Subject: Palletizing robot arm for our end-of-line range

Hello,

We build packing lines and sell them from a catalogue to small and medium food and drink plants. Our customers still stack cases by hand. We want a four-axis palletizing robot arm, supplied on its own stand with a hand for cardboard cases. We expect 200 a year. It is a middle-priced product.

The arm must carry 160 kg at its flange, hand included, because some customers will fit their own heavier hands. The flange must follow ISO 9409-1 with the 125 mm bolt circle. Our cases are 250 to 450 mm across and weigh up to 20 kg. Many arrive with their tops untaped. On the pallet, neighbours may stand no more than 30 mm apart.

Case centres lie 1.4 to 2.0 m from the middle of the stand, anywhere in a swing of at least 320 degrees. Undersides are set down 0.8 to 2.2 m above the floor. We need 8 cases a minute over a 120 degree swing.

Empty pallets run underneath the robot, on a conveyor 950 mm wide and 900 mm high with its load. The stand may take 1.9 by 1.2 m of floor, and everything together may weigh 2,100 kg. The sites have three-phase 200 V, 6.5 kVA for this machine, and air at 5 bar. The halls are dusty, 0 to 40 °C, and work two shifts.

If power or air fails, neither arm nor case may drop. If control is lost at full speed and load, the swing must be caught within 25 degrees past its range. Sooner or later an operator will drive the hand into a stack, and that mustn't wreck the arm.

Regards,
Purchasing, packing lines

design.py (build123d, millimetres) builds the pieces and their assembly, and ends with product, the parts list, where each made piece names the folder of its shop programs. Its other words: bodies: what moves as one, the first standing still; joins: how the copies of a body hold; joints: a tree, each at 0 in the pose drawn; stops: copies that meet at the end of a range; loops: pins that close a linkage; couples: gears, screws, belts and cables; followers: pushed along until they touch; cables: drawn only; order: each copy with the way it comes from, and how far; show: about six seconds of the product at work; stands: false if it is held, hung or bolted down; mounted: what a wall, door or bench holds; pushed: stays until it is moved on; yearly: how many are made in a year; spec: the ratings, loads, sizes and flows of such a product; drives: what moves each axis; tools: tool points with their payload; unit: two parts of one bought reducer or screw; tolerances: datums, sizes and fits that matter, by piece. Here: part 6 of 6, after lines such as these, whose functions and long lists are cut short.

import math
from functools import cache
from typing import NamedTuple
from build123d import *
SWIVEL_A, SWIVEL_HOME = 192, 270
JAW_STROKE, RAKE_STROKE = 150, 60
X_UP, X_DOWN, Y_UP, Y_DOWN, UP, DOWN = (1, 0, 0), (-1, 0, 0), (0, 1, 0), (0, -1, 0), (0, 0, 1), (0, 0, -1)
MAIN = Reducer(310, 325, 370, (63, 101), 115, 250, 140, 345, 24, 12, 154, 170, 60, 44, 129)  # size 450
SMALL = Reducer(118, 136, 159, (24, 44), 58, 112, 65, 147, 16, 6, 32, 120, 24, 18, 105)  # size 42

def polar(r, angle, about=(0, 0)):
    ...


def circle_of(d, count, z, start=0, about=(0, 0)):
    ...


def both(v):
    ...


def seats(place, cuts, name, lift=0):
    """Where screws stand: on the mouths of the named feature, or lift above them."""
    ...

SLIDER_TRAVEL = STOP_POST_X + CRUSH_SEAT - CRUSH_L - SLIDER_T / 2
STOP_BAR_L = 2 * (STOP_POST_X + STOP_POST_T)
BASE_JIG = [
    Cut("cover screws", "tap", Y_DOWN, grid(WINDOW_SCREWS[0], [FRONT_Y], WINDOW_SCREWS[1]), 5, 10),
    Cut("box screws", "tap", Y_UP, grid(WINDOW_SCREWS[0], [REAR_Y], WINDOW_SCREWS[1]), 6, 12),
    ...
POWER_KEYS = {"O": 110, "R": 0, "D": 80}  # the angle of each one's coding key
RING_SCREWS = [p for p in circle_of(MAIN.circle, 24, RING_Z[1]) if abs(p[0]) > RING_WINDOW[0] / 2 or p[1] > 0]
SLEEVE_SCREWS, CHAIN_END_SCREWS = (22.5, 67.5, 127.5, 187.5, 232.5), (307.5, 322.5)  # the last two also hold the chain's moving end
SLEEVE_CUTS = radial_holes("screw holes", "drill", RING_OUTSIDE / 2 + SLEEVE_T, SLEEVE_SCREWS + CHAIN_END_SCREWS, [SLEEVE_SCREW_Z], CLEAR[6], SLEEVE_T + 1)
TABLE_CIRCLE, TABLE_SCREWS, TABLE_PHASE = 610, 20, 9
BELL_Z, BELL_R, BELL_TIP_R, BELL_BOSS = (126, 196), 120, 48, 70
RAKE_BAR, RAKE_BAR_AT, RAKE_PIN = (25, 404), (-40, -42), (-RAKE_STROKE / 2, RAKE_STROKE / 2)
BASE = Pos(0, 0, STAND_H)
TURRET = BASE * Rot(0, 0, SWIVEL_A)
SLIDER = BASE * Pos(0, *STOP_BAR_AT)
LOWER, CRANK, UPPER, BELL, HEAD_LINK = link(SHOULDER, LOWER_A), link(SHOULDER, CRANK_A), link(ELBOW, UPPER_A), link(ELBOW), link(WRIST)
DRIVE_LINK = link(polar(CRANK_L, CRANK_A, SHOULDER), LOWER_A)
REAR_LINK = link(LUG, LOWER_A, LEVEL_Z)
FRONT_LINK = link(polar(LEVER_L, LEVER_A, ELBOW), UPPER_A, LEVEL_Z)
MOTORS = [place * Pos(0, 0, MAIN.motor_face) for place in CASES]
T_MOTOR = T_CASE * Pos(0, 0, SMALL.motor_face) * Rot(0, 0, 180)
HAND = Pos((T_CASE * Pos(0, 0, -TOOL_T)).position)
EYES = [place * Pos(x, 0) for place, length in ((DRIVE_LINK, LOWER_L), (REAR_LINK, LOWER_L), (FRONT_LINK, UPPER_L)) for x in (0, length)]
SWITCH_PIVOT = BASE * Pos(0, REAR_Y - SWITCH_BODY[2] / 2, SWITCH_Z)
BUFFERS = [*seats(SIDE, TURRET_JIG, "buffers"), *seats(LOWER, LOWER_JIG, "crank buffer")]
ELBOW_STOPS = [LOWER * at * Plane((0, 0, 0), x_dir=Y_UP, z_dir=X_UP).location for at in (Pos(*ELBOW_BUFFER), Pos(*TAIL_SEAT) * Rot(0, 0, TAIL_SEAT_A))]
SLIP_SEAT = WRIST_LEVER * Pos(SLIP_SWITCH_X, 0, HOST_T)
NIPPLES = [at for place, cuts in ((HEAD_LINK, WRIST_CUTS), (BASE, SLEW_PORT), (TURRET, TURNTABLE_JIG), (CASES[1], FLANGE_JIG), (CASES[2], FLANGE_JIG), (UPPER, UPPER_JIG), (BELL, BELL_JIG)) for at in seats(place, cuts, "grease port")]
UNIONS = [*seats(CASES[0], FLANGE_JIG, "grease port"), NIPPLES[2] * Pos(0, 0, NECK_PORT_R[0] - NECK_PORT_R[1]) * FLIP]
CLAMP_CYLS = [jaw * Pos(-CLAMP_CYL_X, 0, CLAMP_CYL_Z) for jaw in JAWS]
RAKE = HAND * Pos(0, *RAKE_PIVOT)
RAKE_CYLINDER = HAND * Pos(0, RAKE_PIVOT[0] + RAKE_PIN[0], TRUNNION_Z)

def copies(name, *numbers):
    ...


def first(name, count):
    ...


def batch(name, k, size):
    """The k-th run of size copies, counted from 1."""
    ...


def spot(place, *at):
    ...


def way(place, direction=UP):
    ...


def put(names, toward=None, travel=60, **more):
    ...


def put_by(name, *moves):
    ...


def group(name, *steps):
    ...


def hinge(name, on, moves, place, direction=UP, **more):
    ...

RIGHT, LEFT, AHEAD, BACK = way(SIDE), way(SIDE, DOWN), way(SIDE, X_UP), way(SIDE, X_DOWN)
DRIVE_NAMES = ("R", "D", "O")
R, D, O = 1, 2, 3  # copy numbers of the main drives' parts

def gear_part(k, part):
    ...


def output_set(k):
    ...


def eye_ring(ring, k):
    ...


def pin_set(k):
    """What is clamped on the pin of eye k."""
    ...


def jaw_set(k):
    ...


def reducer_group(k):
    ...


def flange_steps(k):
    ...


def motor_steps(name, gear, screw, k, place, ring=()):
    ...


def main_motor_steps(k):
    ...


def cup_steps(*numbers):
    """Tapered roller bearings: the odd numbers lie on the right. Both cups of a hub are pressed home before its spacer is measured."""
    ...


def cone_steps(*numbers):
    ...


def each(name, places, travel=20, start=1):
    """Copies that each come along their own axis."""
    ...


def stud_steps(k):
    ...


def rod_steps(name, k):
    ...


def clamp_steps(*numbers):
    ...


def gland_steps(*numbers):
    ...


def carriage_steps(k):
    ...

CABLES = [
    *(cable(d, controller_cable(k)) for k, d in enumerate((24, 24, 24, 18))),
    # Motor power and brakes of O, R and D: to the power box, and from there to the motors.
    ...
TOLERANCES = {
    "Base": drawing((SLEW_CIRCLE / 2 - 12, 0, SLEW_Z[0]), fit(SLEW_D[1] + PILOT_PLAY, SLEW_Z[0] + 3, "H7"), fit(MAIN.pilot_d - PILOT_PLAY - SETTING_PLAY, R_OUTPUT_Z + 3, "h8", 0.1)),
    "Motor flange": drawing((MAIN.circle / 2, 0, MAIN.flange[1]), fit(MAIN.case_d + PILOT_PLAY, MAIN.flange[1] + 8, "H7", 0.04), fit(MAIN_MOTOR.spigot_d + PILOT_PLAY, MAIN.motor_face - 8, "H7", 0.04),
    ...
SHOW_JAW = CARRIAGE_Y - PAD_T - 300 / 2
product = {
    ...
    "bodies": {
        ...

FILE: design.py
        "wrist": ["Wrist housing-1", "Wrist shaft-1", "Wrist lever-1", "Collision clamp ring-1", "Grease nipple-1", "Cone spacer-2", "Wrist sleeve-1", "Shaft nut-3", *copies("Bearing cone", 3, 4), *pin_set(6), "Conduit clamp-6", "Conduit elbow-1", "Elbow nut-1",
                  *copies("Cable gland", 2, 3, 4, 5, 9), *copies("Gland nut", 2, 3, 4, 5, 9), *batch("Clinch nut M4", 3, 4), "Drain plug-1", "T O-ring-1", *first("Clamp dowel", 2), *first("Slip washer", 2), "Slip switch-1", *first("Slip switch screw", 2), "Hose guide-1", *first("Hose guide screw", 2),
                  "T reducer case-1", "T motor stator-1", "T motor brake-1", "T motor encoder-1", "T power plug-1", "Encoder plug-4", "Terminal block-1", "Conduit bracket-1",
                  "Wrist box-1", "Wrist box end-1", "Wrist inlet wall-1", "Wrist box lid-1", "Wrist lid gasket-1", "Earth screw-2", "Earth stud-2", "Earth nut-2", *copies("Earth lug", 2, 4),
                  *first("Wrist shaft screw", 6), *first("Collision clamp screw", 10), *first("T case screw", 16), *first("T motor screw", 4), *first("Wrist box screw", 4), *first("Terminal screw", 2), *first("Terminal nut", 2),
                  *first("Wrist lid screw", 4), *first("Bracket screw", 2), *first("Wrist clamp screw, thread lock", 2)],
        "hand": ["Tool flange-1", "T reducer output-1", "Tool dowel-1", "Hand spacer-1", "Hand plate-1", "Hose drum-1", "Drum floor-1", "Jaw sensor-1", "Valve block-1", "Valve plug-1", *copies("Cable gland", 7, 8), *copies("Gland nut", 7, 8),
                 *first("Tool flange screw", 6), *first("Hand screw", 6),
                 *(name for kind in ("Hand dowel", "Hand rail", "Guide rail", "End cover", "Middle screw", "Middle nut", "Clamp cylinder", "Regulator", "Valve screw", "Floor screw", "Sensor screw") for name in first(kind, 2)),
                 *first("Rail screw", 8), *first("Guide screw", 12), *first("End cover screw", 4), *first("Cylinder screw", 8), *first("Regulator screw", 4)],
        "rake jaw": ["Side plate-1", *jaw_set(1), *first("Plate screw", 8), *first("Pivot block", 2), *first("Bush", 2), *first("Trunnion bracket", 2), *first("Sunk screw", 8)],
        "green jaw": [*first("Clamp plate", 4), *jaw_set(2), *first("Clamp plate screw", 8)],
        "rake": ["Rake bar-1", "Rake lever-1", "Rake shaft-1", *first("Rake finger", 6), *first("Rake arm", 2), *first("Set screw", 2), *first("Shaft collar", 2)],
        "rake cylinder": ["Rake cylinder-1", *first("Check valve", 2)], "rake piston": ["Rake piston-1", "Clevis pin-1", "Clevis clip-1"],
        **{f"{name} rotor": [f"Main motor rotor-{k}", f"{name} input gear-1", f"Main gear screw-{k}"] for k, name in enumerate(DRIVE_NAMES, 1)},
        "T rotor": ["T motor rotor-1", "T input gear-1", "T gear screw-1"],
        "switch lever": ["Switch lever-1"], "stop slider": ["Stop slider-1"],
    },
    "joins": [
        # The pedestal, the rake, the dog, the swivel's stop and the two boxes are arc welded.
        *([f"Pedestal foot-{k}", f"Pedestal leg-{k}", "weld"] for k in (1, 2, 3, 4)),
        *([f"{beam}-{k}", f"Pedestal leg-{n}", "weld"] for beam, k, legs in (("Long beam", 1, (1, 3)), ("Long beam", 2, (2, 4)), ("Cross beam", 1, (1, 2)), ("Cross beam", 2, (3, 4)), ("Pedestal panel", 1, (3, 4)), ("Pedestal panel", 2, (1, 2))) for n in legs),
        *([f"Cross beam-{k}", f"Long beam-{n}", "weld"] for k in (3, 4) for n in (1, 2)),
        *(["Pedestal top-1", beam, "weld"] for beam in (*first("Long beam", 2), *first("Cross beam", 4))),
        *([name, "Rake bar-1", "weld"] for name in ("Rake lever-1", *first("Rake arm", 2), *first("Rake finger", 6))),
        ["Striker-1", "Overtravel dog-1", "weld"], *([name, "Stop bed-1", "weld"] for name in first("Stop post", 2)),
        *([name, "Connector box-1", "weld"] for name in first("Connector box end", 2)), ["Wrist box end-1", "Wrist box-1", "weld"], ["Wrist inlet wall-1", "Wrist box-1", "weld"],
        *([f"Panel standoff-{k}", f"Connector box end-{(k + 1) // 2}", "press"] for k in (1, 2, 3, 4)),
        ["Earth stud-1", "Connector panel-1", "press"], ["Earth stud-2", "Wrist box lid-1", "press"], ["Panel gasket-1", "Connector panel-1", "glue"], ["Wrist lid gasket-1", "Wrist box lid-1", "glue"],
        *([name, "Battery cover-1", "press"] for name in first("Standoff", 4)),
        *([name, "Connector box-1", "press"] for name in first("Clinch nut M5", 6)),
        *([name, f"{sheet}-1", "press"] for name, sheet in zip(first("Clinch nut M4", 12), ["Connector panel"] * 4 + ["Fan plate"] * 4 + ["Wrist box"] * 4)),
        *([name, "Upper arm-1", "press"] for name in first("Core plug", 3)),
        *([f"{name}-{k}", "Upper arm-1" if k < 5 else "Bell crank-1", "press"] for name in ("Bearing cup", "Lip seal") for k in range(1, 7)),
        *([eye_ring("outer", n), f"{rod}-1", "press"] for k, rod in enumerate(("Drive rod", "Rear levelling rod", "Front levelling rod"), 1) for n in (2 * k - 1, 2 * k)),
        *([f"Bush-{k}", f"Pivot block-{k}", "press"] for k in (1, 2)),
        *([name, f"{host}-1", "press"] for kind, count, host in (("Foot", 2, "Pedestal top"), ("Ring", 1, "Torque ring"), ("Stop", 2, "Base"), ("Turntable", 1, "Turntable"), ("Dog", 2, "Turntable"), ("Clamp", 2, "Wrist housing"), ("Tool", 1, "Tool flange"), ("Hand", 2, "Hand spacer"))
          for name in first(f"{kind} dowel", count)),
        *([f"{kind} dowel-{k}", gear_part(k, f"reducer {kind.lower()}"), "press"] for kind in ("Case", "Output") for k in (R, D, O)),
        ["Torque ring-1", "Slewing inner ring-1", "press"], ["Nut cap-1", "Pin nut-2", "press"], *([name, "Rake shaft-1", "clamp"] for name in first("Shaft collar", 2)),
        ["Cable comb-1", "Torque ring-1", "glue"], ["Cable comb-2", "Fan plate-1", "glue"], *([f"Crush tube-{k}", f"Stop post-{k}", "glue"] for k in (1, 2)),
        *([f"Grip pad-{k}", "Side plate-1" if k < 5 else f"Clamp plate-{k - 4}", "glue"] for k in range(1, 9)),
    ],
    "joints": [
        hinge("R", "base", "turret", TURRET, range=[SWIVEL_HOME - SWIVEL_A - 180, SWIVEL_HOME - SWIVEL_A + 180]),
        hinge("D", "turret", "lower arm", LOWER, DOWN, range=[-5, 95]),
        hinge("O", "turret", "crank", CRANK, range=[-69, 41], after={"D": 54}),  # at any D the controller keeps the elbow between 34 and 144 degrees, and the hand off the pedestal
        hinge("T", "wrist", "hand", HAND, range=[-220, 220]),
        hinge("elbow", "lower arm", "upper arm", UPPER),
        hinge("crank pin", "crank", "drive rod", DRIVE_LINK),
        hinge("bell pivot", "lower arm", "bell crank", BELL * Pos(0, 0, sum(BELL_Z) / 2)),
        hinge("lug pin", "turret", "rear rod", REAR_LINK),
        hinge("bell front pin", "bell crank", "front rod", FRONT_LINK),
        hinge("wrist pivot", "upper arm", "wrist", HEAD_LINK),
        *({"name": name, "type": "slide", "on": "hand", "moves": name, "at": spot(place), "axis": way(place, Y_UP), "range": [0, JAW_STROKE]} for name, place in zip(("rake jaw", "green jaw"), CLAMP_CYLS)),
        hinge("rake pivot", "rake jaw", "rake", RAKE, X_UP),
        hinge("trunnion", "rake jaw", "rake cylinder", RAKE_CYLINDER, X_UP),
        {"name": "rake stroke", "type": "slide", "on": "rake cylinder", "moves": "rake piston", "at": spot(RAKE_CYLINDER), "axis": DOWN, "range": [0, RAKE_STROKE]},
        *(hinge(f"{name} rotor", "turret", f"{name} rotor", place) for name, place in zip(DRIVE_NAMES, MOTORS)),
        hinge("T rotor", "wrist", "T rotor", T_MOTOR),
        hinge("switch lever", "base", "switch lever", SWITCH_PIVOT, range=[-70, 70]),
        {"name": "stop slider", "type": "slide", "on": "base", "moves": "stop slider", "at": spot(SLIDER), "axis": X_UP, "range": list(both(SLIDER_TRAVEL))},
    ],
    "stops": [
        *({"joint": name, "at": at, "between": [f"Clamp piston-{k}", f"Clamp cylinder-{k}"]} for k, name in ((1, "rake jaw"), (2, "green jaw")) for at in (0, JAW_STROKE)),
        *({"joint": "rake stroke", "at": at, "between": ["Rake piston-1", "Rake cylinder-1"]} for at in (0, RAKE_STROKE)),
        *({"joint": "stop slider", "at": at, "between": ["Stop slider-1", f"Crush tube-{k}"]} for k, at in enumerate(both(SLIDER_TRAVEL), 1)),
    ],
    "loops": [
        {"between": ["drive rod", "upper arm"], "at": spot(EYES[1]), "axis": RIGHT},
        {"between": ["rear rod", "bell crank"], "at": spot(EYES[3]), "axis": RIGHT},
        {"between": ["front rod", "wrist"], "at": spot(EYES[5]), "axis": RIGHT},
        {"between": ["rake piston", "rake"], "at": spot(RAKE, 0, *RAKE_PIN), "axis": X_UP},
    ],
    "couples": [
        *({"follows": f"{name} rotor", "drive": name, "ratio": -MAIN.ratio, "between": [f"{name} input gear-1", f"{name} reducer output-1"], "unit": True} for name in DRIVE_NAMES),
        {"follows": "T rotor", "drive": "T", "ratio": SMALL.ratio, "between": ["T input gear-1", "T reducer output-1"], "unit": True},
    ],
    "followers": [
        {"joint": "switch lever", "between": ["Switch lever-1", "Striker-1"], "pushed": True},  # its own spring centres it from either side
        {"joint": "stop slider", "between": ["Stop slider-1", "Striker-1"], "pushed": True},
    ],
    # Main axes: 35 N m rated and 88 peak, times 129, at 80 %. T: 1.27 and 3.8, times 105. Cylinders: at 5 bar; the green jaw's is throttled, as it only moves between two kinds of case.
    "drives": [
        *({"joint": name, "by": [f"Main motor stator-{k}", f"Main motor rotor-{k}"], "rated": 3600, "peak": 9000, "speed": 139 if k == R else 136, "brake": True} for k, name in enumerate(DRIVE_NAMES, 1)),
        {"joint": "T", "by": ["T motor stator-1", "T motor rotor-1"], "rated": 105, "peak": 315, "speed": 285, "brake": True},
        *({"joint": name, "by": [f"Clamp cylinder-{k}", f"Clamp piston-{k}"], "rated": 820, "peak": 820, "speed": speed} for k, name, speed in ((1, "rake jaw", 300), (2, "green jaw", 100))),
        {"joint": "rake stroke", "by": ["Rake cylinder-1", "Rake piston-1"], "rated": 620, "peak": 620, "speed": 300},
    ],
    "tools": [{"on": "Tool flange-1", "at": spot(HAND), "payload_kg": 160}],
    # Supply: the controller's cabinet, 3 x 200 V, 6.5 kVA, holds the servo drivers, contactors and stop buttons. Its rails, by the four base connectors:
    #   R, D and O motors: a 200 V driver each, 42 A rated and 110 A for 3 s, on 120 A plugs: 4 x 16 mm2 to the base, four single chain cores of 10 mm2 to the power box, 4 x 10 mm2 to the motor.
    #   Each motor's connector and cabinet plug has a key position of its own, so that no two can be crossed.
    #   Their brakes: 24 V, 1 A and an output each, by the signal connector, one chain cable of 6 x 0.5 mm2 and the power box.
    #   T motor: a 200 V driver, 2.8 A rated and 8.5 A peak, on a chain cable of 4 x 0.75 mm2, by signal connector, junction box, conduit and wrist terminals.
    #   Encoders: a screened chain cable each, with three pairs: 5 V at 0.4 A, serial to its driver, and the battery board's 3.6 V while the power is off.
    #   The hand's signals, a screened chain cable of three pairs: the T brake (24 V, 0.4 A); 24 V, 2 A for fan and hand; and a serial pair for the hand's seven valve outputs,
    #   four reed switches, the green jaw's position sensor and the pressure switch, which stops the robot under 3.5 bar.
    #   The T brake's 24 V runs through the slip switch by the wrist's terminals. When its current fails, the controller stops the robot.
    #   Air: 5 bar from the inlet on the connector panel, 10 mm hose.
    #   Earth: each motor's fourth core earths what it is screwed to; the base with its box, the panel, the wrist box and its lid have a lead each.
    #   The overtravel switch's two contacts lie in the stop buttons' loop, which drops the drivers' contactors and the brakes.
    "cables": CABLES,
    "order": [
        put(first("Pedestal foot", 4)), put(first("Pedestal leg", 4), UP), put(first("Pedestal panel", 2), UP, 1100), put(first("Long beam", 2), UP, 200), put(first("Cross beam", 4), UP, 200), put("Pedestal top-1", UP),
        put(first("Foot dowel", 2), UP, 30), put("Tie strip-1", X_DOWN), put(first("Tie strip screw", 2), X_DOWN),

        # The R case screws are tightened with the case clocked true to the slewing bearing, and the output screws last, when the running gear has centred the output.
        group("R drive", reducer_group(R), put("@R reducer"), *flange_steps(R),
              group("torque ring", put("Torque ring-1"), put("Ring dowel-1", DOWN, 20), put("Cable comb-1", UP), put(["Slewing outer ring-1", "Slewing inner ring-1"], UP), put("Grease nipple-2", way(NIPPLES[1]), 20)),
              put("@torque ring", UP), put(first("R case screw", 24), DOWN, 120),
              put("Chain sleeve-1", DOWN, 200), *each("Sleeve screw", seats(TURRET, SLEEVE_CUTS[:len(SLEEVE_SCREWS)], "screw holes")),
              put("Chain end-1", DOWN, 200), *each("Chain end screw", seats(TURRET, SLEEVE_CUTS[len(SLEEVE_SCREWS):], "screw holes"))),
        group("base", put("Base-1"), *(put_by(name, (Y_UP, 200), (UP, 200)) for name in ("Battery lead clip-1", "Clip screw-1")),
              *(put_by(f"Chain glide-{k}", (UP, 30), ((*polar(1, 135 + 90 * k), 0), 227), (UP, 200)) for k in (1, 2, 3, 4)), put(first("Glide screw", 8), UP, 220),
              put("Cable chain-1", in_place="threaded"), *each("Chain screw", seats(BASE, BASE_JIG, "chain screws"), 30),
              put("@R drive", UP, 260), put(first("Slewing screw", 24), UP, 70), put([*output_set(R), "Drain plug-5"], DOWN, 80)),
        put("@base", UP), put(first("Foot screw", 8), UP, 90), put("Stop block-1", UP), put(["Stop block screw-1", "Stop pin-1"], UP),
        group("swivel stop", put("Stop bed-1"), put(first("Stop post", 2), UP), put("Crush tube-1", X_UP, 20), put("Crush tube-2", X_DOWN, 20), put("Stop slider-1", UP, 80), put("Stop bar-1", X_UP, STOP_BAR_L + 20), put(first("Stop bar screw", 2), UP, 30)),
        put(first("Stop dowel", 2), UP, 30), put("@swivel stop", UP), put(first("Stop bed screw", 6), UP),
        *main_motor_steps(R),
        group("turntable", put("Turntable-1"), put("Turntable dowel-1", UP, 20), put(first("Dog dowel", 2), DOWN, 20), put("Grease nipple-3", way(NIPPLES[2]), 20), *each("Grease union", UNIONS[1:], start=2),
              group("dog", put("Overtravel dog-1"), put("Striker-1", DOWN)), put("@dog", DOWN), put(first("Dog screw", 2), DOWN)),
        put("@turntable", UP, 300), put(first("Turntable screw", len(RING_SCREWS)), UP, 110),
        *(put_by(f"{name}-1", (BACK, 20), (UP, 150)) for name in ("Main power plug", "Brake plug", "Encoder plug")),
        put("Turret-1", UP), *(put_by(f"Turret screw-{k}", (DOWN, 50), (way(TURRET, at), 0.5)) for k, at in enumerate(circle_of(TABLE_CIRCLE, TABLE_SCREWS, 0, TABLE_PHASE), 1)),
        put(first("Lifting eye", 2), UP), put("Peg-1", LEFT, 30),
        group("fan", put("Fan plate-1"), put(batch("Clinch nut M4", 2, 4), DOWN, 10), put("Cable comb-2", UP, 20), *gland_steps(6), put("Fan-1", UP), put("Fan guard-1", UP), put(first("Fan screw", 4), UP)),
        put_by("@fan", (UP, 60), (LEFT, 20), (BACK, 500)), put(first("Fan plate screw, thread lock", 4), UP), put("Junction box-1", UP, 600), put(first("Junction box screw", 2), UP),
        put("Power box-1", UP), put(first("Power box screw", 2), UP), *each("Stop buffer", BUFFERS[:3], 30),
        # The lower arm's screws are tightened through the left cheek's empty bore, and the crank's through the O reducer.
        reducer_group(D), put("@D reducer", RIGHT, 150), *flange_steps(D), put(batch("Shoulder case screw", 1, 24), RIGHT, 110),
        group("lower arm", put("Lower arm-1"), put("Drain plug-6", LEFT, 20), *each("Stop buffer", BUFFERS[3:], 60, 4), put("Elbow buffer-1", way(LOWER, X_UP), 260), put(first("Elbow buffer screw", 2), way(LOWER, X_UP)),
              put("Elbow buffer-2", way(ELBOW_STOPS[1])), put(batch("Elbow buffer screw", 2, 2), way(ELBOW_STOPS[1])), *clamp_steps(1, 2)),
        put_by("@lower arm", (LEFT, 13), (UP, 500)), put(output_set(D), LEFT, 450),
        group("crank", put("Drive crank-1"), put("Drain plug-7", RIGHT, 20)), put_by("@crank", (RIGHT, 7), (BACK, 600)),
        reducer_group(O), put("@O reducer", LEFT, 150), put(output_set(O), LEFT, 170), *flange_steps(O), put(batch("Shoulder case screw", 2, 24), LEFT, 110),
        *main_motor_steps(D), *main_motor_steps(O), put([name for kind in ("Main power plug", "Brake plug", "Encoder plug") for name in copies(kind, D, O)], DOWN, 40),
        group("upper arm", put("Upper arm-1"), *cup_steps(1, 2, 3, 4), put(first("Cone spacer", 2), RIGHT, 130), *cone_steps(1, 2, 3, 4), put("Seal ring-1", LEFT, 30), put(copies("Grease nipple", 6, 7), way(UPPER, Y_DOWN), 20),
              put(first("Core plug", 3), RIGHT, 30), *clamp_steps(3, 4, 5)),
        put("@upper arm", way(LOWER, X_UP), 400), put("Elbow shaft-1", RIGHT, 300), put("Elbow washer-1", LEFT, 30), put("Shaft nut-1", LEFT, 30),
        group("drive rod", *rod_steps("Drive rod", 1)),
        put("@drive rod", way(LOWER, Y_UP), 400), put_by("Crank pin-1", (RIGHT, 115), (BACK, 400)), put("Pin nut-1", LEFT, 110), put("Tail pin-1", RIGHT, 180), put("Pin nut-2", LEFT, 30), put("Nut cap-1", LEFT, 30),
        group("wrist", put("Wrist housing-1"), put("Grease nipple-1", LEFT), put(["Drain plug-1", *first("Clamp dowel", 2)], RIGHT),
              group("T reducer", put(["T reducer case-1", "T reducer output-1"]), put("T O-ring-1", UP, 30)), put("@T reducer", DOWN, 90), put(first("T case screw", 16), DOWN),
              *motor_steps("T motor", "T input gear-1", "T gear screw", 1, T_MOTOR), put(["T power plug-1", "Encoder plug-4"], way(T_MOTOR, Y_DOWN), 30), put("Tool flange-1", DOWN), put(first("Tool flange screw", 6), DOWN), put("Tool dowel-1", DOWN),
              group("wrist box", put("Wrist box-1"), put(copies("Clinch nut M4", 9, 10), DOWN, 10), put(copies("Clinch nut M4", 11, 12), UP, 10), put(["Wrist box end-1", "Wrist inlet wall-1"], AHEAD, 110)),
              put("@wrist box", AHEAD), put(first("Wrist box screw", 4), AHEAD, 110), put("Earth lug-2", AHEAD, 110), put("Earth screw-2", AHEAD, 110),
              put("Terminal block-1", AHEAD, 110), put(first("Terminal screw", 2), AHEAD, 110), put(first("Terminal nut", 2), BACK, 12),
              *gland_steps(2, 3, 4, 5, 9), put("Conduit elbow-1", LEFT), put_by("Elbow nut-1", (RIGHT, 20), (AHEAD, 100)),
              group("wrist lid", put("Wrist box lid-1"), *stud_steps(2), put("Wrist lid gasket-1", BACK)), put("@wrist lid", AHEAD), put(first("Wrist lid screw", 2), UP), put(copies("Wrist lid screw", 3, 4), DOWN),
              put("Hose guide-1", AHEAD, 20), put(first("Hose guide screw", 2), AHEAD, 20),
              put("Conduit bracket-1", LEFT), put(first("Bracket screw", 2), LEFT), put("Conduit clamp-6", LEFT), put(first("Wrist clamp screw, thread lock", 2), LEFT)),
        put("@wrist", AHEAD, 300), put("Wrist shaft-1", LEFT, 250), put(first("Wrist shaft screw", 6), LEFT), put("Wrist sleeve-1", RIGHT), put("Shaft nut-3", RIGHT, 30),
        put("Slip washer-1", RIGHT), put("Wrist lever-1", RIGHT), put("Slip washer-2", RIGHT), put("Collision clamp ring-1", RIGHT), put(first("Collision clamp screw", 10), RIGHT),
        put_by("Slip switch-1", (way(SLIP_SEAT, X_UP), 4), (RIGHT, 60)), put(first("Slip switch screw", 2), RIGHT),
        group("front rod", *rod_steps("Front levelling rod", 3), put("Link pin-3", LEFT, 100)),
        group("bell crank", put("Bell crank-1"), put("Grease nipple-8", DOWN, 20), *cup_steps(5, 6), *cone_steps(6), put("@front rod", LEFT), put("Pin nut-5", RIGHT, 30)),
        put("@bell crank", RIGHT, 120), put("Cone shim-1", RIGHT), *cone_steps(5), put("Seal ring-2", RIGHT, 30), put("Shaft nut-2", RIGHT, 30), put("Link pin-4", RIGHT, 100), put("Pin nut-6", LEFT, 30),
        group("rear rod", *rod_steps("Rear levelling rod", 2), put(copies("Link pin", 1, 2), LEFT, 100)),
        put_by("@rear rod", (LEFT, 42), (BACK, 400)), put(copies("Pin nut", 3, 4), RIGHT, 30),
        group("battery", put("Battery cover-1"), put(first("Standoff", 4), Y_DOWN, 20), put("Battery board-1", Y_UP), put(first("Board screw", 4), Y_UP)),
        put("@battery", Y_DOWN), put(first("Battery cover screw", 4), Y_DOWN),
        group("connector box", put("Connector box-1"), put(first("Clinch nut M5", 4), DOWN, 10), put(copies("Clinch nut M5", 5, 6), Y_UP, 10),
              *(group(f"box end {k}", put(f"Connector box end-{k}"), put(batch("Panel standoff", k, 2), Y_DOWN, 15)) for k in (1, 2)), put("@box end 1", Y_UP, 120), put("@box end 2", Y_UP, 120), *gland_steps(1),
              put(["Overtravel switch-1", "Switch lever-1"], Y_DOWN), put(first("Switch screw", 2), Y_DOWN)),
        put("@connector box", Y_UP, 150), put(first("Connector box screw", 4), Y_UP, 130), put("Earth lug-1", Y_UP, 130), put("Earth screw-1", Y_UP, 130),
        group("connector panel", put("Connector panel-1"), put(first("Clinch nut M4", 4), Y_DOWN, 10), *stud_steps(1), put(["Harness connector-1", *(f"{axis} power connector-1" for axis in POWER_KEYS)], Y_UP), put(first("Connector screw", 4), Y_UP),
              put("Air inlet-1", Y_UP, 30), put(["Air inlet nut-1", *first("Power connector nut", 3)], Y_DOWN, 30), put("Panel gasket-1", Y_DOWN, 100)),
        put("@connector panel", Y_UP, 130), put(batch("Panel screw", 2, 4), Y_UP, 30), put(first("Panel screw", 4), UP, 30), put(["Controller plug-1", *(f"{axis} controller plug-1" for axis in POWER_KEYS)], UP),
        group("rake", put("Rake bar-1"), put(first("Rake finger", 6), Y_DOWN), put(["Rake lever-1", *first("Rake arm", 2)], UP)),
        group("rake jaw", put("Side plate-1"),
              *(step for k in (1, 2) for step in (group(f"pivot block {k}", put(f"Pivot block-{k}"), put(f"Bush-{k}", X_UP, 30)), put(f"@pivot block {k}", Y_DOWN))), put(batch("Sunk screw", 1, 4), Y_UP),
              put("@rake", Y_DOWN, 150), put("Rake shaft-1", X_UP, 250), put(first("Set screw", 2), UP, 30), put("Shaft collar-1", X_DOWN, 30), put("Shaft collar-2", X_UP, 30),
              group("rake cylinder", put(["Rake cylinder-1", "Rake piston-1"]), put("Trunnion bracket-1", X_DOWN, 30), put("Trunnion bracket-2", X_UP, 30), put(first("Check valve", 2), X_UP, 20)),
              put("@rake cylinder", Y_DOWN, 150), put(batch("Sunk screw", 2, 4), Y_UP), put("Clevis pin-1", X_DOWN, 35), put("Clevis clip-1", Y_DOWN, 20), put(batch("Grip pad", 1, 4), Y_UP)),
        group("hand", put("Hand plate-1"), group("spacer", put("Hand spacer-1"), put(first("Hand dowel", 2), DOWN, 20)), put("@spacer", UP),
              put("Hose drum-1", UP, 120), put(first("Hand rail", 2), DOWN), put(first("Rail screw", 8), UP),
              put(["Clamp cylinder-1", "Clamp piston-1"], DOWN, 120),
              group("datum cylinder", put(["Clamp cylinder-2", "Clamp piston-2"]), put("Jaw sensor-1", X_DOWN, 20), put(first("Sensor screw", 2), X_DOWN, 30)), put("@datum cylinder", DOWN, 120), put(first("Cylinder screw", 8), UP, 130),
              put("Drum floor-1", UP, 120), put(first("Floor screw", 2), UP, 130), *gland_steps(7, 8),
              *(put([f"Guide rail-{k}", *copies("Guide block", *range(k, 9, 2))], DOWN) for k in (1, 2)),
              put(first("Guide screw", 12), DOWN, aside={f"Guide block-{k}": [0, 60 if k < 5 else -60, 0] for k in (3, 4, 5, 6)}),
              *carriage_steps(1), *carriage_steps(2), put("@rake jaw", Y_DOWN, 200), put(first("Plate screw", 8), Y_DOWN),
              put(first("Clamp plate", 4), Y_UP), put(first("Clamp plate screw", 8), Y_UP), put(batch("Grip pad", 2, 4), Y_DOWN),
              *(group(f"end cover {k}", put(f"End cover-{k}"), put(f"Middle screw-{k}", DOWN, 20), put(f"Middle nut-{k}", UP, 20)) for k in (1, 2)), put("@end cover 1", Y_DOWN), put("@end cover 2", Y_UP), put(first("End cover screw", 4), DOWN),
              put("Valve block-1", UP), put(first("Valve screw", 2), UP), put("Valve plug-1", X_UP, 20), put(first("Regulator", 2), X_DOWN), put(first("Regulator screw", 4), X_DOWN)),
        put("@hand", DOWN, 100), put(first("Hand screw", 6), DOWN, 140),
    ],
    "show": [
        {"move": {"R": 78, "D": 30, "O": -8, "T": -78, "green jaw": SHOW_JAW}, "seconds": 1.2},
        {"move": {"rake jaw": SHOW_JAW}, "seconds": 0.4},
        {"move": {"D": 12, "O": 22, "rake stroke": RAKE_STROKE}, "seconds": 0.6},
        {"move": {"R": -40, "D": 62, "O": -5, "T": 130}, "seconds": 1.3},
        {"move": {"D": 70, "O": -27, "rake stroke": 0}, "seconds": 0.5},
        {"move": {"D": 74, "O": -38}, "seconds": 0.3},
        {"move": {"rake jaw": 0}, "seconds": 0.4},
        {"move": {"D": 62, "O": -5}, "seconds": 0.5},
        {"move": {"R": 0, "D": 0, "O": 0, "T": 0, "green jaw": 0}, "seconds": 1.2},
    ],
    "tolerances": TOLERANCES,
    "stands": False,
    "mounted": first("Pedestal foot", 4),  # by sixteen M20 floor anchors
    "spec": {"grams": 1875000, "volts": 200, "watts": 6500, "mates": [["Tool flange-1", "PCD 125"]]},
}
